**Background**

A small firm builds test vehicles to order for space agencies and university laboratories. A customer preparing a Moon mission needs a ground-test prototype of a six-wheeled lunar rover. It will drive in indoor sand beds and outdoors, to try driving software, train operators and carry trial instruments. About two are built a year. It is a middle-priced development tool: reliable test days come first, but cost still counts.

**Goals**

- Put any one wheel on a 100 mm rock with all six wheels still bearing.
- Climb a 20° slope of loose sand, and hold there without power.
- Drive at 0.12 m/s or more, and turn on the spot.
- Run three hours on a charge at a mean draw of 75 W, from a 25.6 V supply that suits the laboratory's chargers.
- Carry 4.5 kg of instruments, which bolt to M5 threads spaced 75 × 50 mm.
- Hold a radio antenna at least 0.8 m above the ground, a forward camera, and a plasma probe at the tail.
- Show a mock solar panel of at least 0.25 m². It stands upright, folds flat by hand, and takes a 100 N push on its top edge.
- Stop and hold if the stop button is pressed or the computer fails.

**Constraints**

- Mass 35 kg, within 2 kg, without instruments, so that the wheels sink as the mission team expects.
- At most 1,100 mm long and 1,150 mm high, and narrow enough for a 950 mm doorway.
- At least 120 mm of clearance under the body.
- Dry sand, dust and splashes; no immersion.
- The data cable is 5 mm thick, with an M12 X-coded plug. If it snags, 310 N rearward must not reach the plug.
- From outside it should look like a flight vehicle in its thermal blanket.

---

**Six wheels on one rock**

With instruments the rover weighs 39.5 kg, or 387 N, so an even share is 65 N a wheel. I design for one wheel carrying double, 130 N, and for one side's 194 N standing on two wheels.

Sprung arms are the first idea. A spring soft enough to let a wheel rise 100 mm while only doubling its load has a rate of 0.65 N/mm and sags 100 mm at rest. Stiffer springs unload the neighbouring wheels. A rocker-bogie linkage shares the load by lever lengths instead, at any height, so I choose that.

The front arm is 415 mm and the short rear arm 176 mm, both drooping 30°. That puts the front axle 359 mm ahead of the rocker axis and the bogie pivot 152 mm behind it. The bogie's arms are 198 and 218 mm. With the weight on the rocker axis, the front, middle and rear wheels take 30, 37 and 33% of their side. A middle wheel on a 100 mm rock turns the bogie about 20° against the rocker; I allow 30°. A front wheel on the same rock turns each rocker about 6° against the body; I allow 20°.

Something must hold the body at the mean of the two rockers. A bevel differential would need a shaft across the body, over the boards and in the way of lifting them out. A bar across the deck needs only one upright pivot. It joins 115 mm cranks through links with M6 rod ends, and swings 8.8° at full rocker travel. The 130 N wheel makes 47 N m about the rocker axis, which I round to 50. That is 435 N in a link (50 / 0.115). With both links pushing the same way, the 6.35 mm aluminium bar sees 67 MPa at its bored middle (435 × 256 / 1,667).

The legs are 22.2 × 2.5 mm 6061 tube. At the rocker bracket's mouth the bending stress is 61 MPa (130 × 321 / 689). Welding would pull the arms out of line, so each tube is bonded into a milled bracket and two small screws locate it. Two 5 mm dowels carry the leg's torque through bracket, crank and shaft flange, at 82 MPa (50 N m / 31 mm / 19.6 mm²). The stainless rocker shaft runs in bearings 106 mm apart. The outer one takes 411 N from one side's 194 N, because the wheels stand 119 mm outside it.

**Pulling and turning in sand**

A 20° slope needs 132 N. I add 73 N for rolling in loose sand, a fifth of the load on the ground. At a 117 mm radius that is 4.0 N m for each of six wheels. Each gets a 42 mm planetary gearmotor rated at 6 N m and held to 12 N m at peak. At 12 rpm it gives 0.147 m/s. Its spring-applied brake holds 0.1 N m, or 29 N m behind the 294:1 gearhead, where the slope asks 2.6.

For turning, steered corners would need four more actuators. At the weight of these gearmotors that is 3.4 kg before any brackets, and breaks the mass limit. I steer by skidding. At a sideways friction of 0.6 the wheels resist with about 55 N m. Against the 736 mm track that is 2.9 N m a wheel, or 4.4 with rolling in sand, within the rated 6.

The gearhead's own shaft should not carry the rover. A stub axle runs on two 6804 bearings in a nose that reaches into the hub, and the gearhead turns it through a key. The outer bearing lies 14 mm from the wheel's middle and takes 209 N from the 130 N wheel. A lip seal closes the nose, and an O-ring closes the housing's tail round the motor. The gearmotor is 144 mm long, which sets the track: as a leg swings up, the motor's tail passes the side foil's folds by 6 mm.

A wheel turned from solid would start as nearly 13 kg of bar. Mine has a 200 × 110 mm rim rolled from 1.9 mm 5052, with 18 bent grousers, each 17 mm high. Nine milled spokes hold its outer half and nine sheet stays its inner half, which leaves the middle open for the drive. A taper and a key join hub to axle.

The motor leads run outside the legs in clips. Inside the tubes they would need ports at every joint, and each port lets sand in. M12 plugs at both ends let a lead be changed without opening a leg.

**Body, mast and panel**

A folded sheet box would lose much of its stiffness to the three hatchways in its top. I weld a frame of 25.4 mm angle, 817 × 317 × 241 mm, and screw 1.52 mm skins to it. A 7.9 mm plate on each side carries the rocker pivot. With two rovers a year, nearly every piece is sawn, laser-cut, turned, milled or printed. Metallised film, taped on, gives the blanket's look.

A 25.6 V, 10 Ah lithium iron phosphate battery sits at the tail, the boards in the middle, and the M5 instrument plate in front. The stop button drops the relay that feeds the drives. It and a watchdog also clear a latch that cuts drive and brake supplies, so the springs apply the brakes.

The mast is 12.7 × 2.5 mm tube. Someone will grab it, so I check 50 N at its top: 141 MPa at the upper clamp (50 × 490 / 174). Its dome is printed in ASA, since metal would screen the antenna.

The panel is 9 mm plywood, 680 × 407 mm. Aluminium sheet 3 mm thick would weigh more and bend more. Friction hinges hold it while it folds. Upright, a pin in each hinge, 40 mm from the axis, takes 524 N from the 100 N push (100 × 419 / 40 / 2).

The tether plugs into the rear skin. A mesh grip hangs it on an eye bolt through the frame, with slack before the plug. The drives pull 308 N at rated torque and 615 N at peak; the eye bears 750 N.

**Building and opening it**

The frame is welded first, then drilled and tapped. Tray, battery and differential pivot go in, followed by skins, rocker housings and fittings. Each leg is built on the bench with its drives and slid into its housing. Then come mast, deck, differential bar, panel, dome and hatches, and the wheels last.

The battery hatch has 12 screws, a slow change that I accept because charging goes through a rear socket. The boards come out singly through their hatch, though two screws of the rearmost lie 9 mm behind its edge and need a slanted driver; the tray is larger than the opening and needs the deck off.

**Against the brief**

- Rock of 100 mm: met by the travel, about 20° of 30° at the bogie; grip on the rock is to be tested.
- Slope of 20°: torque met on an even share, 4.0 of 6 N m; a wheel carrying double needs 8.0, within the 12 N m peak, and its motor's heating is to be worked out; traction to be tested. Holding torque is met, 29 N m against 2.6.
- Speed: met on firm ground, 0.147 m/s against 0.12; slip above 18% in sand would miss it, and is to be measured. Turning on the spot: torque met, 4.4 of 6 N m; to be tested in deep sand.
- Run time: met on paper, 256 Wh / 75 W = 3.4 h. The 75 W draw is to be measured, and an ageing battery will use up the margin, so it must be replaced below 225 Wh. Whether the laboratory's chargers give its 29.2 V is to be asked.
- Instruments: met, on M5 threads at 75 × 50 mm; the 4.5 kg is in every wheel load above.
- Antenna: met, 0.91 m. Camera and probe: fitted.
- Panel: area met, 0.277 m². It folds by hand, with about 21 N at its edge (9 N m / 0.419 m). The push puts 19 MPa of shear on each pin; a push at one corner, and the plywood at the hinge leaves, are still to be worked out.
- Stop circuit: to be tested.
- Mass: about 35 kg by estimate; to be weighed.
- Size: met, about 970 mm long without the tether, 846 mm wide and 1,015 mm high.
- Clearance: met, 145 mm at the tail, its lowest place.
- Tether: met, 310 N against the eye's 750 N and the grip's 800.
- Dust and splashes: to be tested.
- Blanket look: met by the film.
- Cost: not costed.

Some weak spots remain. On level ground the body stands about 2° nose up, because the front axle lies 20 mm lower than the others. The drives hang about 85 mm above the ground, so a tall rock must meet a wheel or pass between them; I must ask the customer whether the 120 mm covers them too, which would take larger wheels. The bogie stops are metal on metal; I have yet to work out their impact load, and they need rubber buffers if the claws can't bear it. The 6 mm beside the motors depends on the length of the unit delivered, which I must check before cutting the housings.

design.py (build123d, millimetres) builds the pieces and their assembly, and ends with product, the parts list, where each made piece names the folder of its shop programs. Its other words: bodies: what moves as one, the first standing still; joins: how the copies of a body hold; joints: a tree, each at 0 in the pose drawn; stops: copies that meet at the end of a range; loops: pins that close a linkage; rolls: how it runs on the floor; cables: drawn only; order: each copy with the way it comes from, and how far; show: about six seconds of the product at work; along: threaded on before the wire is fixed; yearly: how many are made in a year; spec: the ratings, loads, sizes and flows of such a product; drives: what moves each axis; tools: tool points with their payload. Part 1 of 3:

FILE: design.py
"""Six-wheeled lunar rover prototype: rocker-bogie suspension, differential bar, hub drives, skid steering."""

import math
from collections import namedtuple

from build123d import *


# The chassis has its origin on the rocker axis: x forward, y to the left, z up.
# Pieces of the legs and wheels have their z pointing outboard.

Holes = namedtuple("Holes", "kind d depth spots along", defaults=[(0, 0, -1)])  # kind: drill, flat, sink, tap, ream, blind tap, blind ream
PITCH = {3: 0.5, 4: 0.7, 5: 0.8, 6: 1.0, 10: 1.0}  # M10 is fine
SINK = {3.2: 6.2, 4.5: 9.2}  # across the countersink of each clearance hole: for a 3 mm wood screw, and for ISO 10642 M4
UP, DOWN = (0, 0, 1), (0, 0, -1)
ON = (Align.CENTER, Align.CENTER, Align.MIN)
UNDER = (Align.CENTER, Align.CENTER, Align.MAX)
RIGHT, LEFT = -1, 1
SIDES = {RIGHT: "right", LEFT: "left"}


def polar(r, angle, across=0):
    c, s = math.cos(math.radians(angle)), math.sin(math.radians(angle))
    return (r * c - across * s, r * s + across * c)


def circle_of(r, count, z, first=0):
    return [(*polar(r, first + 360 * k / count), z) for k in range(count)]


def grid(xs, ys, *z):
    return [(x, y, *z) for x in xs for y in ys]


def at_z(spots, z):
    return [(p[0], p[1], z) for p in spots]


def both(*values):
    return [s * v for v in values for s in (-1, 1)]


def mirrored(corners):
    return corners + [(-x, *rest) for x, *rest in corners[::-1]]


def spacer_steps(bore_d, end_d, collar_d, length, collar_l):
    """Its ends bear on the inner rings alone; the collar at its middle centres it in the bearings' bore."""
    start, end = (length - collar_l) / 2, (length + collar_l) / 2
    return [(end_d, 0, start), (collar_d, start, end), (end_d, end, length)], [(bore_d, 0, length)]


# ---- Stock
skin_t, tray_t, plate_t, film_t = 1.52, 1.9, 6.35, 0.05
angle_leg, angle_t = 25.4, 3.175  # frame
tube_d, tube_wall = 22.225, 2.5
lead_in, small_lead_in = 0.5, 0.3
press, shaft_press = 0.015, 0.01  # how tight a bearing sits in its bore (N7) and on its shaft (k5); a flange or shoulder holds each as well
slide, end_float = 0.02, 0.5  # where inner rings are clamped on a spacer, the outer ones slide (H7) and their flanges have this play together

# ---- Suspension
front_arm, rear_arm, rocker_droop = 415, 176, 30
bogie_rear_arm, bogie_middle_arm, bogie_droop, bogie_lean = 218, 198, 28.5, -1.5
crank_l, link_l = 115, 95
bogie_y, leg_y, link_y, wheel_y = 254.5, 287, 256, 368  # the track lets the gearmotors' tails pass the foil by 6
rocker_travel, bogie_travel = 20, 30
bar_travel = math.degrees(math.asin(crank_l * math.sin(math.radians(rocker_travel)) / link_y))
front_axle, knee = polar(front_arm, -rocker_droop), polar(rear_arm, 180 + rocker_droop)
rear_leg, middle_leg = 180 + bogie_droop + bogie_lean, -bogie_droop + bogie_lean
rear_axle, middle_axle = polar(bogie_rear_arm, rear_leg), polar(bogie_middle_arm, middle_leg)

# ---- Wheel
rim_d, rim_w, rim_t = 200, 110, 1.9
spokes, grousers = 9, 18
grouser_h, grouser_t, grouser_back, grouser_toe = 17, 1.52, 8.5, 5.5
rim_holes, rivet_hole = (18, 40), 3.2
spoke_t, root_r, root_w, root_chamfer, foot_w, foot_t, foot_from, foot_to = 7, 27, 20, 2.5, 12, 4.4, 4, 53
foot_r = math.sqrt((rim_d / 2 - rim_t) ** 2 - (foot_w / 2) ** 2)
heel_r = foot_r - foot_t
spoke_outline = [(root_r, -root_w / 2), (36, -root_w / 2, 3), (48, 2, 8), (heel_r, foot_from), (foot_r, foot_from), (foot_r, foot_to), (heel_r, foot_to), (38, root_w / 2, 8), (root_r, root_w / 2)]
spoke_window = [(44, 7.5, 2.5), (heel_r, 9.5, 2.5), (heel_r, 46, 2.5)]
spoke_holes = Holes("tap", 3, foot_t, [(foot_r, z, 0) for z in rim_holes], (-1, 0, 0))
hub_d, hub_back, hub_web, hub_face, dish_floor, hub_boss, hub_circle = 68, -14, 1, 25, 20, 24, 16
taper_d, taper = 15, 0.1  # 5 kN from the centre screw seats the hub on a 1:10 taper, which then carries 24 N m by friction
hub_bore = taper_d - taper * dish_floor
slot_w, slot_r, hub_top = spoke_t + 0.1, 2.4, root_w / 2 - 0.2  # the cap bears on the spokes, not on the hub
slot_floor, stay_slot = root_r - 1, (4.6, 3.4)  # spokes and stays are fixed to the rim first, and take up the size that it was rolled to at the hub
hub_steps = [(hub_d, hub_back, hub_top), (hub_boss - 0.05, hub_top, dish_floor)], [(47, hub_back, hub_web), (taper_d - taper * hub_web, hub_web, dish_floor, hub_bore)]
stay_t, stay_circle, stay_root, stay_foot = 1.52, 30, (26, 34), (-46, -12)  # thin blades between the spokes hold the rim's inboard half
stay_r = math.sqrt((rim_d / 2 - rim_t) ** 2 - grouser_toe ** 2)
stay_neck, stay_heel = hub_back - 2 * stay_t, stay_r - 2 * stay_t  # where its two bends begin
stay_blade = [(stay_root[0], stay_neck), (stay_root[0], -29, 6), (80, -34, 8), (90, stay_foot[0], 2), (stay_heel, stay_foot[0]),
              (stay_heel, stay_foot[1]), (90, stay_foot[1], 2), (80, -24, 8), (stay_root[1], -21, 2), (stay_root[1], stay_neck)]
stay_grip = round(rim_d / 2 + grouser_t - stay_r + stay_t, 1)
hub_holes = Holes("tap", 4, hub_top - hub_web, circle_of(hub_circle, 3, hub_top, 60)), Holes("blind tap", 3, 6, circle_of(stay_circle, spokes, hub_back, 180 / spokes), UP)
hub_cap_steps = [(hub_d, root_w / 2, hub_face)], [(hub_boss, root_w / 2, dish_floor), (42, dish_floor, hub_face, 54)]
hub_cap_holes = Holes("drill", 4.5, dish_floor - root_w / 2, circle_of(hub_circle, 3, dish_floor, 60))
jack_holes = Holes("tap", 4, dish_floor - root_w / 2, circle_of(hub_circle, 3, dish_floor))
key_w, key_l, key_z, key_floor, hub_keyway = 4, 16, 9.5, 4.6, 8.8  # DIN 6885, parallel to the axis
hub_washer = (6.4, 17, 3)  # DIN 6340

# ---- Plugs and sockets: M12 x 1, IEC 61076-2-101
plug_d, plug_l, plug_thread, plug_in = 15, 42, 12, 8
socket_bush, socket_flange, socket_out, socket_back, socket_nut = 15, 18, 10, 16, (17, 2.5)  # a panel socket goes in from behind with its lead on, and seals on the skin
elbow_z, elbow_l = 17, 34

# ---- Wheel drive, along the wheel's axis from its middle
wheel_bearing, seal = (20, 32, 7), (20, 28, 4)  # 6804
cap_z, seal_z, outer_bearing_z, lip_z, web_z, gear_z, tail_z = -4, -8.2, -17.5, -37.5, -40.5, -50, -128.5
gear_d, gear_pilot, gear_circle, gear_shaft, gear_shaft_l = 42, 28, 17.5, 12, 30  # face of a 42 mm planetary gearhead for 15 N m
gearhead_l, motor_l, brake_l, tail_cap_l = 70, 30, 25, 19  # four stages, motor, brake, and the cap with encoder and socket
socket_x, socket_l = 11, 11.5  # the motor's socket passes through the holder's bore
motor_z = gear_z - gearhead_l - motor_l - brake_l - tail_cap_l
socket_z, plug_end = motor_z + tail_cap_l / 2, socket_x + 1 + plug_l
housing_d, nose_d, motor_room = 48, 44, gear_d + 0.6
tail_ring, tail_groove = (gear_d, 1.5), (44.3, tail_z + 3, tail_z + 5)  # an O-ring shuts the housing's tail round the motor
axle_d, axle_collar, axle_back, axle_neck, axle_end = wheel_bearing[0] + shaft_press, 23.5, -44, -2, 18.5
gear_key, gear_keyway, gear_key_l = 4, 7.9, 20  # DIN 6885; 12 N m is 70 MPa on its flank
keyway_end, collar_z0 = axle_back + gear_key_l + 0.8, web_z + wheel_bearing[2]
axle_steps = [(axle_d, axle_back, collar_z0), (axle_collar, collar_z0, outer_bearing_z), (axle_d, outer_bearing_z, axle_neck), (taper_d, axle_neck, 0), (taper_d, 0, axle_end, taper_d - taper * axle_end)], []
axle_holes = Holes("blind tap", 6, 14, [(0, 0, axle_end)]), Holes("blind ream", gear_shaft, gear_z + gear_shaft_l + 1 - axle_back, [(0, 0, axle_back)], UP)
keyway_relief = Holes("drill", 5, axle_collar / 2 - 3, [(axle_collar / 2, 0, keyway_end)], (-1, 0, 0))  # the slotting tool runs out into it
head_pocket_w, head_z, nose_circle = 8, web_z - 4.5, 19  # the gearhead's screws lie in pockets of the web, under the inner bearing
housing_steps = [(housing_d - 0.03, tail_z, lip_z)], [(motor_room, tail_z, gear_z), (gear_pilot + 0.02, gear_z, web_z), (nose_d, web_z, lip_z)]
housing_holes = Holes("drill", 4.5, head_z - gear_z, circle_of(gear_circle, 4, head_z, 45)), Holes("tap", 3, web_z - gear_z, circle_of(nose_circle, 4, web_z))
housing_dimples = Holes("flat", 4.2, 1, [(0, housing_d / 2, y - wheel_y) for y in (bogie_y, leg_y)], (0, -1, 0))  # the holder's set screw only locates in one, on a bogie or on a rocker
nose_shoulder = outer_bearing_z + wheel_bearing[2] + 0.2  # the outer rings have this play between the web and the shoulder
nose_steps = [(nose_d - 0.02, web_z, cap_z)], [(wheel_bearing[1], web_z, nose_shoulder), (25, nose_shoulder, seal_z), (seal[1], seal_z, cap_z)]  # bedded in the housing's lip with sealant
nose_holes = Holes("drill", 3.4, cap_z - web_z, circle_of(nose_circle, 4, cap_z))

# ---- Blue brackets; a socket is (mouth, floor, cross screws), measured from the joint's axis
block_t, socket_d, corner_r = 30, 22.5, 6.5
cross_hole, tube_gap = 3.4, 1  # each tube is bonded in with epoxy, clear of the socket's floor; two short screws locate it
half = block_t / 2
fork_socket, end_socket = (44, 19, (30, 38)), (52, 28, (37, 45))
holder_r, ear_x, ear_w, pinch_x, slit_w = 29, -42, 18, -35, 1.5  # the clamp's ear
holder_holes = Holes("drill", 4.5, ear_w / 2, [(pinch_x, ear_w / 2, 0)], (0, -1, 0)), Holes("tap", 4, ear_w / 2, [(pinch_x, -ear_w / 2, 0)], (0, 1, 0)), Holes("tap", 4, 5.2, [(0, holder_r, 0)], (0, -1, 0))
rocker_arms, bogie_arms = (-rocker_droop, 180 + rocker_droop), (-bogie_droop, 180 + bogie_droop)
rocker_boss, rocker_skirt, shaft_pilot, shaft_circle, cap_circle = 19.5, 30, 17, 15.5, 14.5
dowel_d, dowel_l, dowel_play = 5, 20, 0.02  # two dowels through shaft flange, crank and bracket carry the leg's torque: 50 N m is 82 MPa of shear
dowel_spots = circle_of(shaft_circle, 2, 0, 60)
rocker_holes = (Holes("blind tap", 3, 5, circle_of(cap_circle, 6, half, 30)), Holes("blind tap", 4, 8.5, circle_of(shaft_circle, 4, -half), UP),
                Holes("blind ream", dowel_d - dowel_play, 7.5, at_z(dowel_spots, -half), UP))
cap_t, plug_z = 4, 2
rocker_cap_steps = [(shaft_pilot - 0.05, -4, 0), (38, 0, cap_t)], [(10, -4, plug_z), (15, plug_z, cap_t)]
rocker_cap_holes = Holes("drill", 3.4, cap_t, circle_of(cap_circle, 6, cap_t, 30))
bogie_boss, bogie_crotch, web_t, knuckle_boss, lobe_x, lobe_y, lobe_step, face_d, face_h = 21, -24, 14, 21, 32, -30, 8, 31, 1.5
bogie_bearing = (15, 28, 7, 30.5)  # F6902
bearing_flange = 1.5
flange_seat = (bogie_bearing[3] + 0.5, bearing_flange + end_float / 2)
pin_gap = leg_y - bogie_y - block_t
# Two claws on the bogie meet the flanks of two notches in the knuckle, face to face: 16 MPa when one wheel hangs
claw_w, claw_r, claw_grip, notch_r = 16, 20.5, 9, 2.5
claw_h, notch_depth = pin_gap + claw_grip, claw_grip + 1
clip_at, clip_off, clip_t, motor_lead = 38, 8, 2, 4.5  # a clip on the bracket's inner face holds each motor lead
clip_holes = Holes("tap", 3, 4.5, [(*polar(clip_at, a), -half) for a in bogie_arms], UP)
pin_from, pin_to = -pin_gap - block_t + 0.5, block_t + face_h - 0.3
bogie_pin_steps = [(bogie_bearing[0], pin_from, -pin_gap), (18.5, -pin_gap, 0), (bogie_bearing[0] - 0.02, 0, pin_to)], []
bogie_pin_holes = Holes("blind tap", 6, 12, [(0, 0, pin_to)]), Holes("blind tap", 6, 12, [(0, 0, pin_from)], UP)
bogie_spacer_steps = spacer_steps(15.2, 19, bogie_bearing[1] - 0.8, block_t - 2 * bogie_bearing[2], 10)

# ---- Tubes: their arms' lengths. Each is shut at both ends; the motor leads run behind them, in clips on the inboard wall
tubes = {"Front tube": front_arm, "Short tube": rear_arm, "Rear tube": bogie_rear_arm, "Middle tube": bogie_middle_arm}
tube_clips = {"Front tube": ("Lead clip", (80, 175, 270)), "Short tube": ("Twin lead clip", (80,))}

# ---- Body
frame_l, frame_w, frame_top, frame_bottom = 817, 317, 94.5, -146.5
frame_h, frame_mid = frame_top - frame_bottom, (frame_top + frame_bottom) / 2
body_l, body_w, body_h, deck_z = frame_l + 2 * skin_t, frame_w + 2 * skin_t, frame_h + 2 * skin_t, frame_top + skin_t
post_l, bar_l, beam_w = frame_h - 2 * angle_leg, frame_w - 2 * angle_leg, 50.8
gauge = 15  # the screws' line on an angle's leg
side_screws, deck_screws, end_screws, plate_screws = both(140, 260, 370), [0, *both(200, 370)], both(60), both(40)
rail_lines = (frame_top - gauge, frame_bottom + gauge)
side_skin_screws = grid(side_screws, rail_lines) + grid(both(frame_l / 2 - gauge), [frame_mid])
end_skin_screws = grid(end_screws, rail_lines) + grid(both(frame_w / 2 - gauge), [frame_mid])
lid_screws = grid(deck_screws, both(frame_w / 2 - gauge)) + grid(both(frame_l / 2 - gauge), end_screws)

# ---- Rocker pivot
rocker_bearing = (20, 32, 7, 35)  # F6804
pivot_plate_w, pivot_plate_t, pivot_plate_ends, pivot_d, pivot_flange = 101.6, 7.938, (frame_bottom + 6.5, frame_top - 6.5), 40, 6
plate_y = frame_w / 2 - angle_t - pivot_plate_t
pivot_nose = leg_y - 36 - plate_y
pivot_screws = circle_of(28, 3, 0, -90)
lead_sockets = [polar(45, -90 + a) for a in (-30, 0, 30)]  # one for each motor, in the side skin behind the rocker's bracket
pivot_housing_steps = [(69, -pivot_flange, 0), (pivot_d - 0.03, 0, pivot_nose)], [(rocker_bearing[1] + slide, -pivot_flange, pivot_nose)]
pivot_housing_holes = Holes("drill", 5.5, pivot_flange, [(x, y, -pivot_flange) for x, y, _ in pivot_screws], UP)
pivot_outer, pivot_inner = plate_y + pivot_nose + bearing_flange + end_float / 2, plate_y - pivot_flange - bearing_flange - end_float / 2
pivot_gasket_d, pivot_gasket_t = 64, 4.5  # foam, squeezed by 30% between skin and plate
rocker_spacer_l = pivot_outer - pivot_inner - 2 * rocker_bearing[2]
rocker_spacer_steps = spacer_steps(20.24, 24, rocker_bearing[1] - 0.8, rocker_spacer_l, 16)
crank_t, crank_hub, crank_tip, crank_rim, crank_pocket = 9, 20.5, 11.5, 4, 2
crank_y = leg_y - half - crank_t
crank_holes = (Holes("drill", 4.5, crank_t, circle_of(shaft_circle, 4, crank_t)), Holes("drill", 6.4, crank_t, [(0, crank_l, crank_t)]),
               Holes("ream", shaft_pilot, crank_t, [(0, 0, crank_t)]), Holes("ream", dowel_d + dowel_play, crank_t, at_z(dowel_spots, crank_t)))
shaft_flange, shaft_nose, shaft_flats, flats_l, shaft_thread = 4, 12, 17, 14.5, 10  # M20 x 1 for a KM4 lock nut
shaft_end = pivot_inner - crank_y - flats_l - 0.75
rocker_shaft_steps = [(rocker_bearing[0], shaft_end, pivot_outer - crank_y), (23.5, pivot_outer - crank_y, -shaft_flange), (40, -shaft_flange, 0), (shaft_pilot - 0.03, 0, shaft_nose)], []
shaft_hollow = Holes("flat", 13, 96, [(0, 0, shaft_end)], UP)  # it only lightens the shaft, and is shut toward the leg
rocker_shaft_holes = Holes("drill", 4.5, shaft_flange, circle_of(shaft_circle, 4, 0)), Holes("ream", dowel_d + dowel_play, shaft_flange, dowel_spots)
stop_arm_l, stop_arm_w, buffer_r, buffer_d, buffer_l, shim_t, lock_nut_t = 85, 16, 75, 16, 19, 1, 6  # the nut is drawn up to 40 N m, and clamps the arm
buffer_angle = rocker_travel + math.degrees(math.asin((stop_arm_w + buffer_d) / 2 / buffer_r))
buffers = [polar(buffer_r, 90 + a) for a in both(buffer_angle)]
pivot_plate_holes = [Holes(kind, d, pivot_plate_t, at_z(spots, pivot_plate_t)) for kind, d, spots in
                     (("tap", 4, grid(plate_screws, rail_lines)), ("tap", 5, pivot_screws), ("tap", 6, buffers), ("drill", socket_flange + 1, lead_sockets))]

# ---- Differential
ball_d, ball_w, eye_d, eye_w, rod_end_l, ball_spacer = 12.7, 9, 20, 6.75, 30, 2.5  # M6 rod end, ISO 12240-4 series K
bar_top = crank_l - ball_w / 2 - ball_spacer
bar_z, bar_mid, bar_end, bar_bore = bar_top - plate_t, 20, 10, 10
bar_holes = Holes("ream", bar_bore, plate_t, [(0, 0, plate_t)]), Holes("drill", 6.4, plate_t, grid([0], both(link_y), plate_t))
rod_body, rod_relief, rod_tip = 11, (4.5, 2.5), link_l / 2 - rod_end_l + 11
link_rod_steps = [(6, -rod_tip, -rod_body), (9.525, -rod_body, rod_body), (6, rod_body, rod_tip)], []
rod_reliefs = [(rod_relief[0], -rod_body - rod_relief[1], -rod_body), (rod_relief[0], rod_body, rod_body + rod_relief[1])]
bar_bearing = (12, 24, 6, 26.5)  # F6901
beam_z, bar_housing_l, bar_spigot, bar_spigot_d, bar_circle, sensor_t = frame_top - plate_t, 25, 4, 30, 18.5, 10
bar_housing_steps = [(44, -bar_housing_l, 0), (bar_spigot_d - 0.05, 0, bar_spigot)], [(bar_bearing[1] - press, -bar_housing_l, bar_spigot)]
bar_housing_holes = Holes("blind tap", 4, 7.5, circle_of(bar_circle, 3, 0, 90)), Holes("blind tap", 3, 7.5, circle_of(bar_circle, 2, -bar_housing_l), UP)
bar_seat, bar_collar, clip_z, clip_groove = bar_z - beam_z, bar_spigot + bearing_flange, -bar_housing_l - bearing_flange - 0.3, 1.15  # groove for DIN 6799 size 9
bar_shaft_end = clip_z - 3.5
bar_shaft_groove = (9, clip_z - clip_groove, clip_z)
v_ring = (15.5, 23.5, 4.5)  # V-16 A as fitted; its lip runs on the deck
bar_shaft_steps = [(bar_bearing[0] - 0.01, bar_shaft_end, bar_collar), (v_ring[0], bar_collar, bar_seat), (bar_bore - 0.02, bar_seat, bar_seat + 6)], []  # g6: it slips through both bearings
bar_shaft_holes = Holes("blind tap", 6, 12, [(0, 0, bar_seat + 6)]), Holes("flat", 6.1, 3, [(0, 0, bar_shaft_end)], UP)
beam_holes = Holes("sink", 4.5, plate_t, circle_of(bar_circle, 3, plate_t, 90))

# ---- Panel, about its hinge axis
panel_l, panel_from, panel_to, panel_t, panel_corner, panel_x = 680, 12, 419, 9, 8, 36
panel_h, panel_mid = panel_to - panel_from, (panel_from + panel_to) / 2
hinge_span, hinge_h, hinge_y, panel_face = 386, 23, -100, -49  # how far the axis lies behind the panel
hinge_xs = [panel_x + x for x in both(hinge_span / 2)]
strip_w, tie_w, strip_t, tie_z = 12.7, 9.525, 3.175, 231
strip_screws, tie_screws, head_sunk = grid([0], both(63, 144)), grid(both(70, 154), [0]), 0.1  # countersunk, from the middle of each strip
leaf_w, leaf_from, leaf_to, leaf_t, rib_w, rib_t, lug_r, heel, lug_gap = 50, 21, 65, 4, 14, 11, 10, 15, 1
lug_t = (rib_w - lug_gap) / 2
shoulder_d, shoulder_l, shoulder_thread, thrust_t = 8, 25, 11, 1.6  # nut and washer are locked down on the shoulder, so the screw turns as one with them
lock_d, lock_y, lock_pull = 6, -40, 20  # a ring pin in each hinge; 100 N on the panel's top edge is 520 N on each
spring_pairs, pair_free = 5, 2.15  # nested pairs of disc springs, in series; 1.35 of travel gives 1.9 kN, and the two hinges hold 9 N m, over twice the flat panel's weight
spring_free, spring_set = spring_pairs * pair_free, shoulder_l - rib_w - thrust_t
leaf_screws = grid(both(16.5), (32, 54))
panel_bolts = [(x + u, v) for x in both(hinge_span / 2) for u, v in leaf_screws]
strip_l, tie_l = panel_to - leaf_to - 0.5, hinge_span - strip_w - 0.5
strip_places = grid(both(hinge_span / 2), [panel_to - strip_l / 2])
panel_screws = [(x + u, y + v) for x, y in strip_places for u, v in strip_screws] + [(u, tie_z + v) for u, v in tie_screws]


def lug_holes(x):
    return Holes("ream", shoulder_d, lug_t, [(x, 0, 0)], (1, 0, 0)), Holes("drill", lock_d + 0.2, lug_t, [(x, lock_y, 0)], (1, 0, 0))


leaf_holes = Holes("drill", 4.5, leaf_t, [(x, panel_face - leaf_t, z) for x, z in leaf_screws], (0, 1, 0)), *lug_holes(-rib_w / 2)
foot_plate_w, foot_plate, foot_plate_t, post_from, flare_r, foot_screw_xs, foot_screws = 24, (-57, 20), 4, -47, 4.76, both(7.5), (-52.5, 15)
foot_top = foot_plate_t - hinge_h
foot_holes = Holes("drill", 3.4, foot_plate_t, grid(foot_screw_xs, foot_screws, -hinge_h), UP), *lug_holes(lug_gap / 2)

# ---- Mast, dome and probe
mast_x, mast_y, mast_d, mast_wall, mast_top = 394, -115, 12.7, 2.5, 580
collar_z, collar_steps = 472, ([(14.5, 0, 12)], [(mast_d + 0.2, 0, 12)])
mast_ring = (12, 1.5)  # an O-ring round the mast lies in a seat in the front rail, squeezed by 23%, and the deck shuts it in
ring_seat_at, ring_seat_d, ring_seat_depth = (-mast_y, frame_l / 2 - mast_x, 0), 15, 2.3
ring_lead_angle, ring_lead_l, ring_edge_r = 20, 1, 0.2  # the seat's lead-in, ISO 3601-2
mast_way = Holes("drill", mast_d + 0.4, angle_t, [ring_seat_at], UP)
clamp_w, clamp_h, clamp_back, clamp_screws = 38, 20, -12, both(13)
clamp_face = frame_l / 2 - angle_t - mast_x
clamp_bore = Holes("drill", mast_d + 0.1, clamp_h, [(0, 0, clamp_h / 2)])
clamp_threads, clamp_set_screw = Holes("blind tap", 4, 9, [(clamp_face, y, 0) for y in clamp_screws], (-1, 0, 0)), Holes("tap", 4, 6, [(clamp_back, 0, 0)], (1, 0, 0))
# The mast stands on a shoulder in its foot; the antenna's lead and its 5 mm plug leave by its open end
mast_bottom, lead_hole, lead_slot_w, lead_slot_top = rail_lines[1] + clamp_h / 2, 8, 10, 6
mast_foot_bores = Holes("flat", mast_d + 0.1, clamp_h, [(0, 0, 1.5 * clamp_h)]), Holes("drill", lead_hole, 2 * clamp_h, [(0, 0, 1.5 * clamp_h)])
mast_foot_set_screw = clamp_set_screw._replace(spots=[(clamp_back, 0, clamp_h)])
coax_plug, coax_socket = [(3.6, -4, 0), (5, 0, 10), (3.8, 10, 16)], (-25, 0)  # MCX, IEC 61169-36
dome_d, dome_h, dome_top_r, dome_wall, dome_marks, mark_z, dome_skirt, dome_base_d, dome_base_t, neck_d, neck_l = 113, 114, 49, 2, 32, 40, 4, 106, 5, 17, 43
seam_z, seam_w, seam_depth, dome_ribs, dome_rib_w = 21, 1.2, 0.5, 4, 4  # a seam round the skirt, and ribs under the base
dome_screws, antenna_screws, tapping_pilot = circle_of(49, 3, 0, 90), grid(both(15), [0]), 2.3
probe_x, probe_y, probe_z, probe_d, probe_l, probe_wall, probe_pad, lid_t = -449, -162, 83, 58, 97, 2.5, 34, 3
probe_screws, probe_lid_screws, rod_d, rod_l, rod_thread = (30, 80), grid([0], both(23.5)), 4, 98, 16
probe_gap = -probe_x - probe_pad - body_l / 2
probe_spacer_d, rod_inside, amplifier = 12, 11, (34, 25)

# ---- Foil. Each sheet is cut flat and taped on; on the sides foam tape holds it off the screw heads, so that it peels back to reach them
# A pleat is (tip, far end, and its width and height there), measured from the middle of the side or the panel
tape_w, tape_t, head_room = 9, 3, 8
wrap_w = body_w + 2 * tape_t
side_pleats = [((-215, 126), (-424, 50), 20, 4), ((-160, 126), (-424, 12), 26, 4.5), ((-128, 126), (-424, -30), 28, 5), ((-112, 126), (-424, -76), 32, 5), ((-100, 126), (-350, -142), 38, 5),
               ((-95, 126), (-262, -140), 34, 5), ((-226, -126), (-76, 132), 14, 4), ((-66, 126), (-156, -136), 44, 5), ((-112, -126), (-46, 132), 22, 4.5),
               ((22, 126), (66, -132), 42, 5), ((28, 126), (190, -140), 44, 5), ((34, 126), (350, -142), 38, 5), ((44, 126), (426, -98), 32, 5), ((62, 126), (426, -50), 38, 5),
               ((134, 126), (426, 0), 40, 5), ((330, 126), (424, 52), 16, 4)]
film_u, film_v, leaf_v = panel_l / 2 - 2.5, panel_h / 2 - 2.5, leaf_to + 0.5 - panel_mid  # the panel's black film lies in three widths, between the strips


def film_edge(way):
    """Up along a strip on one side of it, and round the leaf at its foot."""
    leaf, strip = (hinge_span / 2 + way * (w / 2 + 0.5) for w in (leaf_w, strip_w))
    return [(leaf, -film_v), (leaf, leaf_v), (strip, leaf_v), (strip, film_v)]


outer_film = [*film_edge(1), (film_u, film_v), (film_u, -film_v)]
foils = {  # corners, a spot that lies flat, pleats, holes
    "Side wrap": (mirrored([(body_l / 2, -body_h / 2), (body_l / 2, body_h / 2)]), (0, -60), side_pleats, {pivot_d + 4: [(0, -frame_mid)], socket_bush + 2: [(x, z - frame_mid) for x, z in lead_sockets]}),
    "Rear face film": ([(-u, v) for u, v in outer_film], (-270, 0),
                       [((-365, 120), (-258, 207), 14, 2), ((-170, 108), (-342, 112), 10, 1.8), ((-365, 38), (-195, 44), 12, 2), ((-170, -40), (-342, -32), 10, 1.8), ((-170, -100), (-342, -104), 8, 1.4)], {}),
    "Middle face film": (mirrored(film_edge(-1)), (0, tie_z - panel_mid), [((60, 222), (192, 130), 12, 2), ((-220, 32), (192, 54), 12, 2), ((220, -4), (-192, -30), 10, 1.6), ((220, -124), (-192, -100), 10, 1.6)],
                         {3.4: [(u, tie_z - panel_mid + v) for u, v in tie_screws]}),
    "Front face film": (outer_film, (270, 0), [((170, 62), (342, 102), 10, 1.8), ((170, 34), (342, 41), 8, 1.4), ((170, -80), (342, -22), 10, 1.8), ((365, -96), (195, -101), 9, 1.5)], {}),
}

# ---- Inside the body
bar_face = frame_bottom + plate_t
battery, battery_x, cradle_l, cradle_w, cradle_lip, strap_w = (150, 180, 75), -279, 184, 182, 20, 30
pad_t, pad_gap = 6, 4  # the straps squeeze the foam by a third
cradle_bars, cradle_screws, strap_ys = both(86), both(75), both(50)
tray_l, tray_w, tray_x, tray_bars, tray_screws, standoff_l = 276, 246, 80, both(127), both(110), 10
bay_x, bay_l, bay_holes = 314, 101.6, (both(37.5), [0, *both(50, 100)])  # the instruments are bolted to a plate with M5 threads
board_w, board_t, board_r = 60, 1.6, 3
board_sizes = {"Motor driver board": (110, both(51)), "Power board": (150, [0, *both(71)])}  # length, and the screws along it
board_holes = {name: grid(xs, both(board_w / 2 - 4)) for name, (_, xs) in board_sizes.items()}
board_places = [*[("Motor driver board", -104 + 66 * k, 0) for k in range(3)], ("Power board", 94, 20)]  # on the tray
driver_sockets = {"left motor": (48, 0), "right motor": (-48, 0), "supply": (0, 23.5), "bus in": (-32, -24.5), "bus out": (32, -24.5)}
power_sockets = {"battery": (-66, -8), "stop button": (-57, 24), "driver 1": (33, 20), "driver 2": (46, 20), "driver 3": (59, 20), "computer": (54, -24.5), "radio": (34, -24.5), "instruments": (-52, -24.5)}
computer_at, computer_holes, radio_at, radio_holes, imu_at, imu_holes = (-10, 93), grid((-39, 19), both(24.5)), (62, -90), grid(both(44), [0]), (-72, -90), grid(both(20), [0])
radio_size = (76, 50, 22)
standoffs = [(x - v, y + u) for name, x, y in board_places for u, v in board_holes[name]] + [(computer_at[0] + x, computer_at[1] + y) for x, y in computer_holes]
clinch_nuts = [(at[0] + x, at[1] + y) for at, holes in ((radio_at, radio_holes), (imu_at, imu_holes)) for x, y in holes]
hatches = {"Battery hatch": (battery_x, 188), "Electronics hatch": (tray_x, 242), "Instrument hatch": (bay_x, 114)}  # middle and length of each opening in the deck
hatch_y, hatch_w, hatch_lap, hatch_gauge, hatch_pitch, hatch_inset = 13, 216, 14, 6.5, 85, 10
gasket_t, gasket_gap, hatch_stop_d = 3, 2, 6  # closed-cell foam, squeezed by a third: each screw is tightened on a spacer of that height
drains = grid((battery_x, -120, tray_x, 240, 374), both(120))  # in the floor, between the cross bars
# on the end skins, seen from outside: where each fitting sits, its hole in the skin, and in the wrap
rear_fittings = {"Stop button": ((-95, 20), 22.3, 33), "Main switch": ((-30, 25), 12.2, 22), "Charge socket": ((-30, -25), 16.2, 24), "Tether socket": ((-108, -106), socket_bush + 0.2, 23),
                 "Probe gland": ((-55, 56), 12.2, 21), "Main fuse": ((35, 25), 12.2, 22), "Charge fuse": ((35, -25), 12.2, 22)}
eye_at, eye_collar, eye_ring, eye_wire, eye_z = (0, rail_lines[1]), 17, 28, 6, 17  # DIN 580 M6 through the rear sill: it bears 750 N, and the drives pull 310
grip_bail, grip_l, grip_wire, grip_droop, tether_d = 35, 65, 1.5, 9, 5  # a mesh grip hangs the tether on that eye
camera_at, camera_screws, lens_d = (0, 40), both(16), 14
rear_probe_screws = [(-probe_y - s, probe_z) for s in probe_screws]
front_clamp_screws = grid([mast_y + y for y in clamp_screws], rail_lines)
front_camera_screws = [(camera_at[0] + x, camera_at[1]) for x in camera_screws]


# ======== Shapes that several pieces share

def outline(corners):
    """A polygon; a corner's third number is its radius."""
    with BuildSketch() as sketch:
        with BuildLine():
            Polyline(*[c[:2] for c in corners], close=True)
        make_face()
        for x, y, *radius in corners:
            if radius:
                fillet(sketch.vertices().sort_by_distance((x, y, 0))[0], radius[0])
    return sketch.sketch


def half_section(outside, inside):
    """Corners (radius, z) of a turned piece from its steps (diameter, from, to, and the far diameter of a cone); outer edges are chamfered."""
    def chain(steps):
        return list(dict.fromkeys(p for d, z0, z1, *cone in steps for p in ((d / 2, z0), ((cone or [d])[0] / 2, z1))))
    points = [Vector(p) for p in chain(outside) + chain(inside or [(0, outside[0][1], outside[-1][2])])[::-1]]
    corners = []
    for a, b, c in zip(points[-1:] + points, points, points[1:] + points[:1]):
        edge = lead_in if min((a - b).length, (c - b).length) >= 2 else small_lead_in
        square = (b - a).normalized().cross((c - b).normalized()).Z > 0.99
        corners += [b + (a - b).normalized() * edge, b + (c - b).normalized() * edge] if square and b.X > 0 else [b]
    return [(p.X, p.Y) for p in corners]


def turn(steps):
    revolve(Plane.XZ * outline(half_section(*steps)), Axis.Z)


def core_of(holes):
    """Diameter and full depth of the drill under a blind thread or a blind reamed hole."""
    if "tap" in holes.kind:
        return holes.d - PITCH[holes.d], holes.depth + 2 * PITCH[holes.d]
    return round(holes.d - 0.2, 1), holes.depth + 1


def drill(*tables):
    for holes in tables:
        r, wall = holes.d / 2, [(holes.d / 2, 0)]
        if holes.kind == "sink":
            wall = [(SINK[holes.d] / 2, 0), (r, r - SINK[holes.d] / 2)]
        wall.append((r, -holes.depth))
        if "blind" in holes.kind:
            d, depth = core_of(holes)
            wall += [(d / 2, -holes.depth), (d / 2, -depth), (0, -depth - 0.3 * d)]
        else:
            wall.append((0, -holes.depth))
        for spot in holes.spots:
            revolve(Plane(spot, z_dir=-Vector(holes.along)).location * (Plane.XZ * outline([(0, 0), *wall])), Axis(spot, holes.along), mode=Mode.SUBTRACT)


def bore(at, along, d, depth):
    """A flat-bottomed bore with a lead-in."""
    wall = [(0, 0), (d / 2 + lead_in, 0), (d / 2, -lead_in), (d / 2, -depth), (0, -depth)]
    revolve(Plane(at, z_dir=-Vector(along)).location * (Plane.XZ * outline(wall)), Axis(at, along), mode=Mode.SUBTRACT)


def cross_holes(socket, arms):
    return Holes("tap", 3, 4.5, [(*polar(r, a), half) for a in arms for r in socket[2]])


def sockets(socket, arms):
    for a in arms:
        bore((*polar(socket[0], a), 0), (*polar(-1, a), 0), socket_d, socket[0] - socket[1])
    drill(cross_holes(socket, arms))


def bossed(corners, boss_r):
    """A polygon joined to a boss round the origin, with the cutter's radius in the corners between them."""
    with BuildSketch() as sketch:
        add(outline(corners))
        Circle(boss_r)
        fillet([v for v in sketch.vertices() if abs(math.hypot(v.X, v.Y) - boss_r) < 1e-4 and abs(v.Y) > 1e-4], corner_r)
    return sketch.sketch


def pierced(shape, holes):
    """A flat blank with round holes, given as {diameter: places}."""
    with BuildSketch() as sketch:
        add(shape)
        for d, spots in holes.items():
            with Locations(*[p[:2] for p in spots]):
                Circle(d / 2, mode=Mode.SUBTRACT)
    return sketch.sketch


def rectangle(l, w, x=0, y=0, r=None):
    return outline([(x + a * l / 2, y + b * w / 2, *([r] if r else [])) for a, b in ((-1, -1), (1, -1), (1, 1), (-1, 1))])


def make_flat(blank, thickness):
    with BuildPart() as piece:
        extrude(blank, thickness, dir=UP)
    return piece.part


def groove(d, z0, z1, to):
    """A square groove round z, from its floor's diameter to another."""
    revolve(Plane.XZ * outline([(d / 2, z0), (to / 2, z0), (to / 2, z1), (d / 2, z1)]), Axis.Z, mode=Mode.SUBTRACT)


def make_turned(steps, *holes, grooves=()):
    with BuildPart() as piece:
        turn(steps)
        for d, z0, z1 in grooves:
            groove(d, z0, z1, 2 * d)
        drill(*holes)
    return piece.part


# ======== Wheel

def make_rim():
    with BuildPart() as rim:
        with BuildSketch():
            Circle(rim_d / 2)
            Circle(rim_d / 2 - rim_t, mode=Mode.SUBTRACT)
        extrude(amount=rim_w / 2, both=True)
        with Locations(*[Rot(0, 0, 360 * k / grousers) * Pos(rim_d / 2, 0, z) for k in range(grousers) for z in both(*rim_holes)]):
            Cylinder(rivet_hole / 2, 3 * rim_t, rotation=(0, 90, 0), mode=Mode.SUBTRACT)
    return rim.part


def make_grouser():
    """It stands on the rim with x pointing away from the axle."""
    t = grouser_t
    with BuildPart() as grouser:
        extrude(outline([(0, -grouser_toe), (t, -grouser_toe), (t, grouser_back - t, t), (grouser_h, grouser_back - t), (grouser_h, grouser_back), (0, grouser_back, 2 * t)]), rim_w / 2, both=True)
        drill(Holes("drill", rivet_hole, t, [(t, 0, z) for z in both(*rim_holes)], (-1, 0, 0)))
    return grouser.part


def make_spoke():
    """x points away from the axle, y along it."""
    with BuildPart() as spoke:
        extrude(outline(spoke_outline), spoke_t / 2, both=True)
        extrude(outline(spoke_window), spoke_t, both=True, mode=Mode.SUBTRACT)
        with Locations(((heel_r + foot_r) / 2, (foot_from + foot_to) / 2, 0)):
            Box(foot_t, foot_to - foot_from, foot_w)
        chamfer(spoke.edges().filter_by(Axis.Y).group_by(Axis.X)[0], root_chamfer)
        drill(spoke_holes)
    return spoke.part


def make_stay():
    """x points away from the axle; both flanges are as wide as the grouser's foot."""
    t, y = stay_t, grouser_back
    flange = [(0, -grouser_toe), (0, y, 2 * t), (-2 * t - 0.5, y), (-2 * t - 0.5, y - t), (-t, y - t, t), (-t, -grouser_toe)]
    with BuildPart() as stay:
        extrude(Plane.XZ.offset(-y) * outline(stay_blade), t, dir=(0, -1, 0))
        extrude(Pos(stay_r, 0, stay_foot[0]) * outline(flange), stay_foot[1] - stay_foot[0], dir=UP)
        extrude(Plane((stay_root[1], 0, hub_back), x_dir=UP, z_dir=(-1, 0, 0)) * outline(flange), stay_root[1] - stay_root[0], dir=(-1, 0, 0))
        drill(Holes("drill", rivet_hole, t, [(stay_r, 0, -z) for z in rim_holes], (-1, 0, 0)))
        with BuildSketch(Plane.XY.offset(hub_back)):
            with Locations((stay_circle, 0)):
                SlotOverall(*stay_slot)
        extrude(amount=-t, mode=Mode.SUBTRACT)
    return stay.part


def make_hub():
    with BuildPart() as hub:
        turn(hub_steps)
        with BuildSketch(Plane.XY.offset(-root_w / 2)):
            with PolarLocations(slot_floor, spokes):
                RectangleRounded(hub_d / 4, slot_w, slot_r, align=(Align.MIN, Align.CENTER))
        extrude(amount=root_w, mode=Mode.SUBTRACT)
        Box(hub_keyway, key_w, 2 * dish_floor, align=(Align.MIN, Align.CENTER, Align.MIN), mode=Mode.SUBTRACT)
        drill(*hub_holes)
    return hub.part


def make_hub_cap():
    return make_turned(hub_cap_steps, hub_cap_holes, jack_holes)


# ======== Wheel drive

def make_axle():
    with BuildPart() as axle:
        turn(axle_steps)
        drill(*axle_holes, keyway_relief)
        with BuildSketch(Plane.YZ.offset(key_floor)):
            with Locations((0, key_z)):
                SlotOverall(key_l, key_w, rotation=90)
        extrude(amount=key_w, mode=Mode.SUBTRACT)
        with Locations((0, 0, axle_back)):
            Box(gear_keyway, gear_key, keyway_end - axle_back, align=(Align.MIN, Align.CENTER, Align.MIN), mode=Mode.SUBTRACT)
    return axle.part


def head_pockets():
    """For the heads of the gearhead's screws; they are open to the bore."""
    with BuildSketch() as pockets:
        with PolarLocations(gear_circle - head_pocket_w / 2, 4, 45):
            SlotCenterToCenter(head_pocket_w, head_pocket_w)
    return pockets.sketch


def make_drive_housing():
    with BuildPart() as housing:
        turn(housing_steps)
        groove(*tail_groove, gear_d)
        extrude(Pos(0, 0, head_z) * head_pockets(), web_z - head_z, dir=UP, mode=Mode.SUBTRACT)
        drill(*housing_holes, housing_dimples)
    return housing.part


def make_bearing_nose():
    return make_turned(nose_steps, nose_holes)


def holder_outline():
    return bossed([(ear_x, -ear_w / 2, 3), (0, -ear_w / 2), (0, -half), (end_socket[0], -half), (end_socket[0], half), (0, half), (0, ear_w / 2), (ear_x, ear_w / 2, 3)], holder_r)


def make_motor_holder():
    with BuildPart() as holder:
        extrude(holder_outline(), half, both=True)
        bore((0, 0, half), DOWN, housing_d, block_t)
        sockets(end_socket, [0])
        drill(*holder_holes)
        Box(-ear_x, slit_w, block_t, align=(Align.MAX, Align.CENTER, Align.CENTER), mode=Mode.SUBTRACT)
    return holder.part


# ======== Rocker and bogie

def tube_holes(name):
    screws = Holes("drill", cross_hole, tube_d / 2, [(x, 0, tube_d / 2) for x in (*fork_socket[2], *[tubes[name] - r for r in end_socket[2]])])
    if name not in tube_clips:
        return [screws]
    return [screws, Holes("tap", 3, 2 * tube_wall, grid(tube_clips[name][1], [0], -tube_d / 2), UP)]


def tube_ends(name):
    return fork_socket[1] + tube_gap, tubes[name] - end_socket[1] - tube_gap


def make_tube(name):
    start, end = tube_ends(name)
    with BuildPart() as tube:
        with BuildSketch(Plane.YZ.offset(start)):
            Circle(tube_d / 2)
            Circle(tube_d / 2 - tube_wall, mode=Mode.SUBTRACT)
        extrude(amount=end - start)
        drill(*tube_holes(name))
    return tube.part


def rocker_outline():
    side = [polar(0, -rocker_droop, half), polar(fork_socket[0], -rocker_droop, half), (*polar(fork_socket[0], -rocker_droop, -rocker_skirt), 2)]
    return bossed(mirrored(side), rocker_boss)


def make_rocker_bracket():
    with BuildPart() as bracket:
        extrude(rocker_outline(), half, both=True)
        bore((0, 0, -half), UP, shaft_pilot, block_t)
        sockets(fork_socket, rocker_arms)
        drill(*rocker_holes)
    return bracket.part


def make_rocker_cap():
    return make_turned(rocker_cap_steps, rocker_cap_holes)


bogie_toe = polar(fork_socket[0], -bogie_droop, -half)
crotch_x = bogie_toe[0] - (bogie_crotch - bogie_toe[1]) / math.tan(math.radians(bogie_droop))


def bogie_outline():
    return bossed(mirrored([polar(0, -bogie_droop, half), polar(fork_socket[0], -bogie_droop, half), bogie_toe]), bogie_boss)


def bogie_recess(past=0):
    """The hollow over the web, between the sockets."""
    x, y = polar(past, -bogie_droop)
    return outline(mirrored([(crotch_x, bogie_crotch, 8), (bogie_toe[0] + x, bogie_toe[1] + y)]))


def claw_bar():
    """The seat of the bearing's flange parts it into the two claws."""
    with BuildSketch() as bar:
        Circle(claw_r)
        Rectangle(claw_w, 2 * bogie_boss, mode=Mode.INTERSECT)
    return bar.sketch


def make_bogie_bracket():
    with BuildPart() as bracket:
        extrude(bogie_outline(), half, both=True)
        extrude(Pos(0, 0, half) * claw_bar(), claw_h, dir=UP)
        for s in (-1, 1):
            extrude(Pos(0, 0, s * web_t / 2) * bogie_recess(5), half, dir=(0, 0, s), mode=Mode.SUBTRACT)
            with Locations((0, 0, s * (half - flange_seat[1]))):
                Cylinder(flange_seat[0] / 2, half, align=ON if s > 0 else UNDER, mode=Mode.SUBTRACT)
        Cylinder((bogie_bearing[1] + slide) / 2, block_t, mode=Mode.SUBTRACT)
        sockets(fork_socket, bogie_arms)
        drill(clip_holes)
    return bracket.part


def knuckle_outline(lobed=True):
    mouth = end_socket[0]
    lobe = [(lobe_x, -half, corner_r), (lobe_x, lobe_y, 4), (mouth, lobe_y, 14)] if lobed else [(mouth, -half)]
    return bossed([(0, -half), *lobe, (mouth, half), (0, half)], knuckle_boss)


def knuckle_notches():
    """A claw swings in each; a notch's flanks lie where the claw's do at the ends of its travel."""
    flank, middle = claw_w / 2 - notch_r, 90 + bogie_lean - rocker_droop
    with BuildSketch() as notch:
        with BuildLine():
            spans = [(r, bogie_travel + math.degrees(math.asin(flank / r))) for r in (flange_seat[0] / 2 - 1.5, claw_r + 1)]
            inner, outer = (CenterArc((0, 0), r, middle - span, 2 * span) for r, span in spans)
            Line(inner @ 0, outer @ 0)
            Line(inner @ 1, outer @ 1)
        make_face()
        offset(amount=notch_r)
    return [Rot(0, 0, turned) * notch.sketch for turned in (0, 180)]


def make_knuckle(side):
    with BuildPart() as knuckle:
        extrude(Pos(0, 0, -half) * knuckle_outline(), block_t - lobe_step, dir=UP)
        extrude(Pos(0, 0, half) * knuckle_outline(lobed=False), lobe_step, dir=DOWN)
        with Locations((0, 0, half)):
            Cylinder(face_d / 2, face_h, align=ON)
        bore((0, 0, -half), UP, bogie_bearing[0], block_t + face_h)
        for notch in knuckle_notches():
            extrude(Pos(0, 0, -half) * notch, notch_depth, dir=UP, mode=Mode.SUBTRACT)
        sockets(end_socket, [0])
        if side == LEFT:
            mirror(about=Plane.XZ, mode=Mode.REPLACE)
    return knuckle.part


def make_bogie_pin():
    return make_turned(bogie_pin_steps, *bogie_pin_holes)


def make_bogie_spacer():
    return make_turned(bogie_spacer_steps)


def lever(radii):
    """Circles along y, given as (y, radius), and the tangents between each and the next."""
    with BuildSketch() as sketch:
        for (y0, r0), (y1, r1) in zip(radii, radii[1:]):
            lean = math.degrees(math.asin((r0 - r1) / (y1 - y0)))
            add(outline(mirrored([(x, y + at) for (x, y), at in ((polar(r0, lean), y0), (polar(r1, lean), y1))])))
        for y, r in radii:
            with Locations((0, y)):
                Circle(r)
    return sketch.sketch


def crank_outline():
    return lever([(0, crank_hub), (crank_l, crank_tip)])


def crank_recess():
    width = lambda y: crank_hub + (crank_tip - crank_hub) * y / crank_l - crank_rim
    return outline(mirrored([(width(y), y, 5) for y in (24, crank_l - 13)]))


def make_crank():
    with BuildPart() as crank:
        extrude(crank_outline(), crank_t, dir=UP)
        extrude(Pos(0, 0, crank_t) * crank_recess(), crank_pocket, dir=DOWN, mode=Mode.SUBTRACT)
        drill(*crank_holes)
    return crank.part


def make_rocker_shaft():
    with BuildPart() as shaft:
        turn(rocker_shaft_steps)
        drill(shaft_hollow, *rocker_shaft_holes)
        with Locations(*[(x, 0, shaft_end) for x in both(shaft_flats / 2 + 2)]):
            Box(4, rocker_bearing[0], flats_l, align=ON, mode=Mode.SUBTRACT)
    return shaft.part


def make_pivot_housing():
    return make_turned(pivot_housing_steps, pivot_housing_holes)


def make_rocker_spacer():
    return make_turned(rocker_spacer_steps)


def make_pivot_plate():
    with BuildPart() as plate:
        extrude(rectangle(pivot_plate_w, pivot_plate_ends[1] - pivot_plate_ends[0], 0, frame_mid), pivot_plate_t, dir=UP)
        Cylinder(pivot_d / 2, pivot_plate_t, align=ON, mode=Mode.SUBTRACT)
        drill(*pivot_plate_holes)
    return plate.part


def pivot_gasket_blank():
    return pierced(Circle(pivot_gasket_d / 2), {pivot_d: [(0, 0)]})


def make_pivot_gasket():
    return make_flat(pivot_gasket_blank(), pivot_gasket_t)


def stop_arm_blank():
    with BuildSketch() as blank:
        add(bossed([(-stop_arm_w / 2, 0), (stop_arm_w / 2, 0), (stop_arm_w / 2, stop_arm_l, 4), (-stop_arm_w / 2, stop_arm_l, 4)], 17))
        with BuildSketch(mode=Mode.SUBTRACT):
            Circle(rocker_bearing[0] / 2 + 0.15)
            Rectangle(shaft_flats + 0.3, 2 * rocker_bearing[0], mode=Mode.INTERSECT)
    return blank.sketch


def make_stop_arm():
    return make_flat(stop_arm_blank(), plate_t)


# ======== Differential

def bar_outline():
    return lever([(-link_y, bar_end), (0, bar_mid), (link_y, bar_end)])


def make_differential_bar():
    with BuildPart() as bar:
        extrude(bar_outline(), plate_t, dir=UP)
        drill(*bar_holes)
    return bar.part


def make_differential_shaft():
    return make_turned(bar_shaft_steps, *bar_shaft_holes, grooves=[bar_shaft_groove])


def make_differential_housing():
    return make_turned(bar_housing_steps, *bar_housing_holes)


def make_link_rod():
    return make_turned(link_rod_steps, grooves=rod_reliefs)


# ======== Frame: an angle lies along x with its heel on that axis; y is its flat leg, z its upright one

def in_flat(kind, d, xs, at=gauge):
    return Holes(kind, d, angle_t, [(x, at, 0) for x in xs], UP)

def in_upright(kind, d, xs, at=gauge):
    return Holes(kind, d, angle_t, [(x, 0, at) for x in xs], (0, 1, 0))


long_holes = [in_flat("tap", 3, deck_screws), in_upright("tap", 3, side_screws), in_upright("drill", 4.5, plate_screws)]
end_holes = [in_flat("tap", 3, end_screws), in_upright("tap", 3, end_screws)]
angles = {  # length, mitre, holes
    "Long rail": (frame_l, 45, long_holes),
    "Hinge rail": (frame_l, 45, [*long_holes, in_flat("tap", 3, [-x - u for x in hinge_xs for u in foot_screw_xs], frame_w / 2 + hinge_y + foot_screws[0])]),
    "Rear sill": (frame_w, 45, [*end_holes, in_upright("drill", 6.4, [eye_at[0]])]),
    "Rear rail": (frame_w, 45, [*end_holes, in_upright("drill", 4.5, [probe_y + s for s in probe_screws], frame_top - probe_z)]),
    "Front sill": (frame_w, 45, [*end_holes, in_upright("drill", 4.5, [mast_y + y for y in clamp_screws])]),
    "Front rail": (frame_w, 45, [*end_holes, in_upright("drill", 4.5, [-mast_y + y for y in clamp_screws])]),
    "Corner post": (post_l, 0, [in_flat("tap", 3, [0]), in_upright("tap", 3, [0])]),
}
cross_bars = {  # width, thread, and its places
    "Cradle bar": (angle_leg, 4, [0], cradle_screws + strap_ys),
    "Tray bar": (angle_leg, 4, [0], tray_screws),
    "Hinge bar": (angle_leg, 3, foot_screw_xs, [hinge_y + foot_screws[1]]),
    "Instrument plate": (bay_l, 5, *bay_holes),
}


def make_angle(name):
    length, mitre, holes = angles[name]
    cut = angle_leg * math.tan(math.radians(mitre))
    with BuildPart() as rail:
        extrude(Plane.YZ * outline([(0, 0), (angle_leg, 0), (angle_leg, angle_t), (angle_t, angle_t), (angle_t, angle_leg), (0, angle_leg)]), length / 2, both=True)
        extrude(outline(mirrored([(length / 2, 0), (length / 2 - cut, angle_leg)])), angle_leg, dir=UP, mode=Mode.INTERSECT)
        drill(*holes)
    return rail.part


def ring_seat_section():
    """Half of it: the radius, and the depth under the rail's face."""
    r = ring_seat_d / 2
    mouth = r + ring_lead_l * math.tan(math.radians(ring_lead_angle))
    return outline([(0, -1), (mouth + 1, -1), (mouth + 1, 0), (mouth, 0, ring_edge_r), (r, ring_lead_l, ring_edge_r), (r, ring_seat_depth), (0, ring_seat_depth)])


def make_front_rail():
    with BuildPart() as rail:
        add(make_angle("Front rail"))
        drill(mast_way)
        revolve(Pos(*ring_seat_at) * (Plane.XZ * ring_seat_section()), Axis(ring_seat_at, UP), mode=Mode.SUBTRACT)
    return rail.part


def cross_bar_holes(name):
    _, d, xs, ys = cross_bars[name]
    return Holes("tap", d, plate_t, grid(xs, ys, plate_t))


def make_cross_bar(name):
    with BuildPart() as bar:
        Box(cross_bars[name][0], bar_l, plate_t, align=ON)
        drill(cross_bar_holes(name))
    return bar.part


def make_differential_beam():
    with BuildPart() as beam:
        Box(beam_w, bar_l, plate_t, align=ON)
        Cylinder(bar_spigot_d / 2, plate_t, align=ON, mode=Mode.SUBTRACT)
        drill(beam_holes)
    return beam.part


# ======== Skins and wrap, each seen from outside

def fitting_holes(column):
    return {f[column]: [g[0] for g in rear_fittings.values() if g[column] == f[column]] for f in rear_fittings.values()}


def hatch_screws(name):
    """Evenly along all four sides; the rows stop short of the corners, where the panel's hinges would be in the driver's way."""
    def spread(middle, span):
        gaps = math.ceil(span / hatch_pitch)
        return [middle + span * (k / gaps - 0.5) for k in range(gaps + 1)]
    x, length = hatches[name]
    span, ys = length + 2 * hatch_gauge, spread(hatch_y, hatch_w + 2 * hatch_gauge)
    return grid(spread(x, span - 2 * hatch_inset), (ys[0], ys[-1])) + grid([x + u for u in both(span / 2)], ys[1:-1])


hatch_nuts = [p for name in hatches for p in hatch_screws(name)]
deck_feet = grid([x + u for x in hinge_xs for u in foot_screw_xs], [hinge_y + y for y in foot_screws])
# The skins are bedded on the frame with a film of non-setting sealant
skins = {  # length, width, its middle above the origin, holes
    "Side skin": (frame_l, frame_h, frame_mid, {3.4: side_skin_screws, 4.5: grid(plate_screws, rail_lines), pivot_d + 2: [(0, 0)], socket_bush + 0.2: lead_sockets}),
    "Front skin": (body_w, frame_h, frame_mid, {3.4: end_skin_screws + front_camera_screws, 4.5: front_clamp_screws, lens_d + 1: [camera_at]}),
    "Rear skin": (body_w, frame_h, frame_mid, {3.4: end_skin_screws, 4.5: rear_probe_screws, 6.4: [eye_at], **fitting_holes(1)}),
    "Floor": (body_l, body_w, 0, {3.4: lid_screws, 3: drains}),
    "Deck": (body_l, body_w, 0, {3.4: lid_screws + deck_feet, 4.2: hatch_nuts, v_ring[0] + 2: [(-link_l, 0)], mast_d + 0.8: [(mast_x, mast_y)]}),
}
wraps = {  # the same for the foil that lies flat, and leaves the screw heads free
    "Front wrap": (wrap_w, body_h, frame_mid, {head_room: end_skin_screws + front_clamp_screws, head_room - 1: front_camera_screws, lens_d + 4: [camera_at]}),
    "Rear wrap": (wrap_w, body_h, frame_mid, {head_room: end_skin_screws, probe_spacer_d + 3: rear_probe_screws, eye_collar + 3: [eye_at], **fitting_holes(2)}),
    "Belly wrap": (body_l, wrap_w, 0, {head_room: lid_screws + drains}),
    "Deck wrap": (body_l, wrap_w, 0, {head_room: lid_screws, v_ring[1] + 4: [(-link_l, 0)], mast_d + 1: [(mast_x, mast_y)]}),
}


def hatchway(name, lap=0):
    x, length = hatches[name]
    return rectangle(length + 2 * lap, hatch_w + 2 * lap, x, hatch_y, 5)


def skin_blank(name):
    length, width, middle, holes = skins[name]
    with BuildSketch() as blank:
        add(pierced(rectangle(length, width, 0, middle), holes))
        if name == "Deck":
            add([hatchway(hatch) for hatch in hatches], mode=Mode.SUBTRACT)
    return blank.sketch


def make_skin(name):
    return make_flat(skin_blank(name), skin_t)


def wrap_blank(name):
    length, width, middle, holes = wraps[name]
    with BuildSketch() as blank:
        add(pierced(rectangle(length, width, 0, middle), holes))
        if name == "Deck wrap":
            add([hatchway(hatch, hatch_lap + 0.5) for hatch in hatches], mode=Mode.SUBTRACT)
            for x in hinge_xs:
                add(rectangle(foot_plate_w + 8, -2 * foot_plate[0] + 2 * foot_plate[1] + 2, x, hinge_y + foot_plate[0], 1), mode=Mode.SUBTRACT)
    return blank.sketch


def make_wrap(name):
    return make_flat(wrap_blank(name), film_t)


def hatch_blank(name, hole=3.4):
    return pierced(hatchway(name, hatch_lap), {hole: hatch_screws(name)})


def make_hatch(name):
    return make_flat(hatch_blank(name), skin_t)


def make_hatch_wrap(name):
    return make_flat(hatch_blank(name, head_room), film_t)


def gasket_blank(name):
    with BuildSketch() as blank:
        add(hatch_blank(name, hatch_stop_d + 0.4))
        add(hatchway(name), mode=Mode.SUBTRACT)
    return blank.sketch


def make_gasket(name):
    return make_flat(gasket_blank(name), gasket_t)


def pleat_corners(pleat):
    """Its tip, and at the far end one foot, the ridge and the other foot."""
    start, end, width, height = pleat
    a, b = Vector(start), Vector(end)
    across = (b - a).normalized().cross(Vector(UP)) * width / 2
    return a, b + across, b + Vector(0, 0, height), b - across


def make_foil(name):
    corners, _, pleats, holes = foils[name]
    with BuildPart() as under:
        Box(2 * body_l, 2 * body_l, 10, align=UNDER)
        for pleat in pleats:
            tip, *far = pleat_corners(pleat)
            add(Solid.make_loft([Wire.make_polygon(far), Vertex(tip)], ruled=True))
    with BuildPart() as foil:
        extrude(pierced(outline(corners), holes), 10, dir=UP)
        add(Pos(0, 0, film_t) * under.part, mode=Mode.INTERSECT)
        add(under.part, mode=Mode.SUBTRACT)
    return foil.part


# ======== Tray and battery cradle

tray_holes = {4.5: grid(tray_bars, tray_screws), 4.2: standoffs + clinch_nuts}
cradle_holes = {4.5: grid(cradle_bars, cradle_screws + strap_ys)}
strap_x, strap_z = battery[0] / 2 + 0.5, battery[2] + pad_gap


def tray_blank():
    return pierced(rectangle(tray_l, tray_w, r=5), tray_holes)


def make_tray():
    return make_flat(tray_blank(), tray_t)


def make_cradle():
    t, y = tray_t, cradle_w / 2
    with BuildPart() as cradle:
        extrude(Plane.YZ * outline(mirrored([(y + t, 0, 2 * t), (y + t, cradle_lip), (y, cradle_lip), (y, t, t)])), cradle_l / 2, both=True)
        drill(Holes("drill", 4.5, t, [(*p, t) for p in cradle_holes[4.5]]))
    return cradle.part
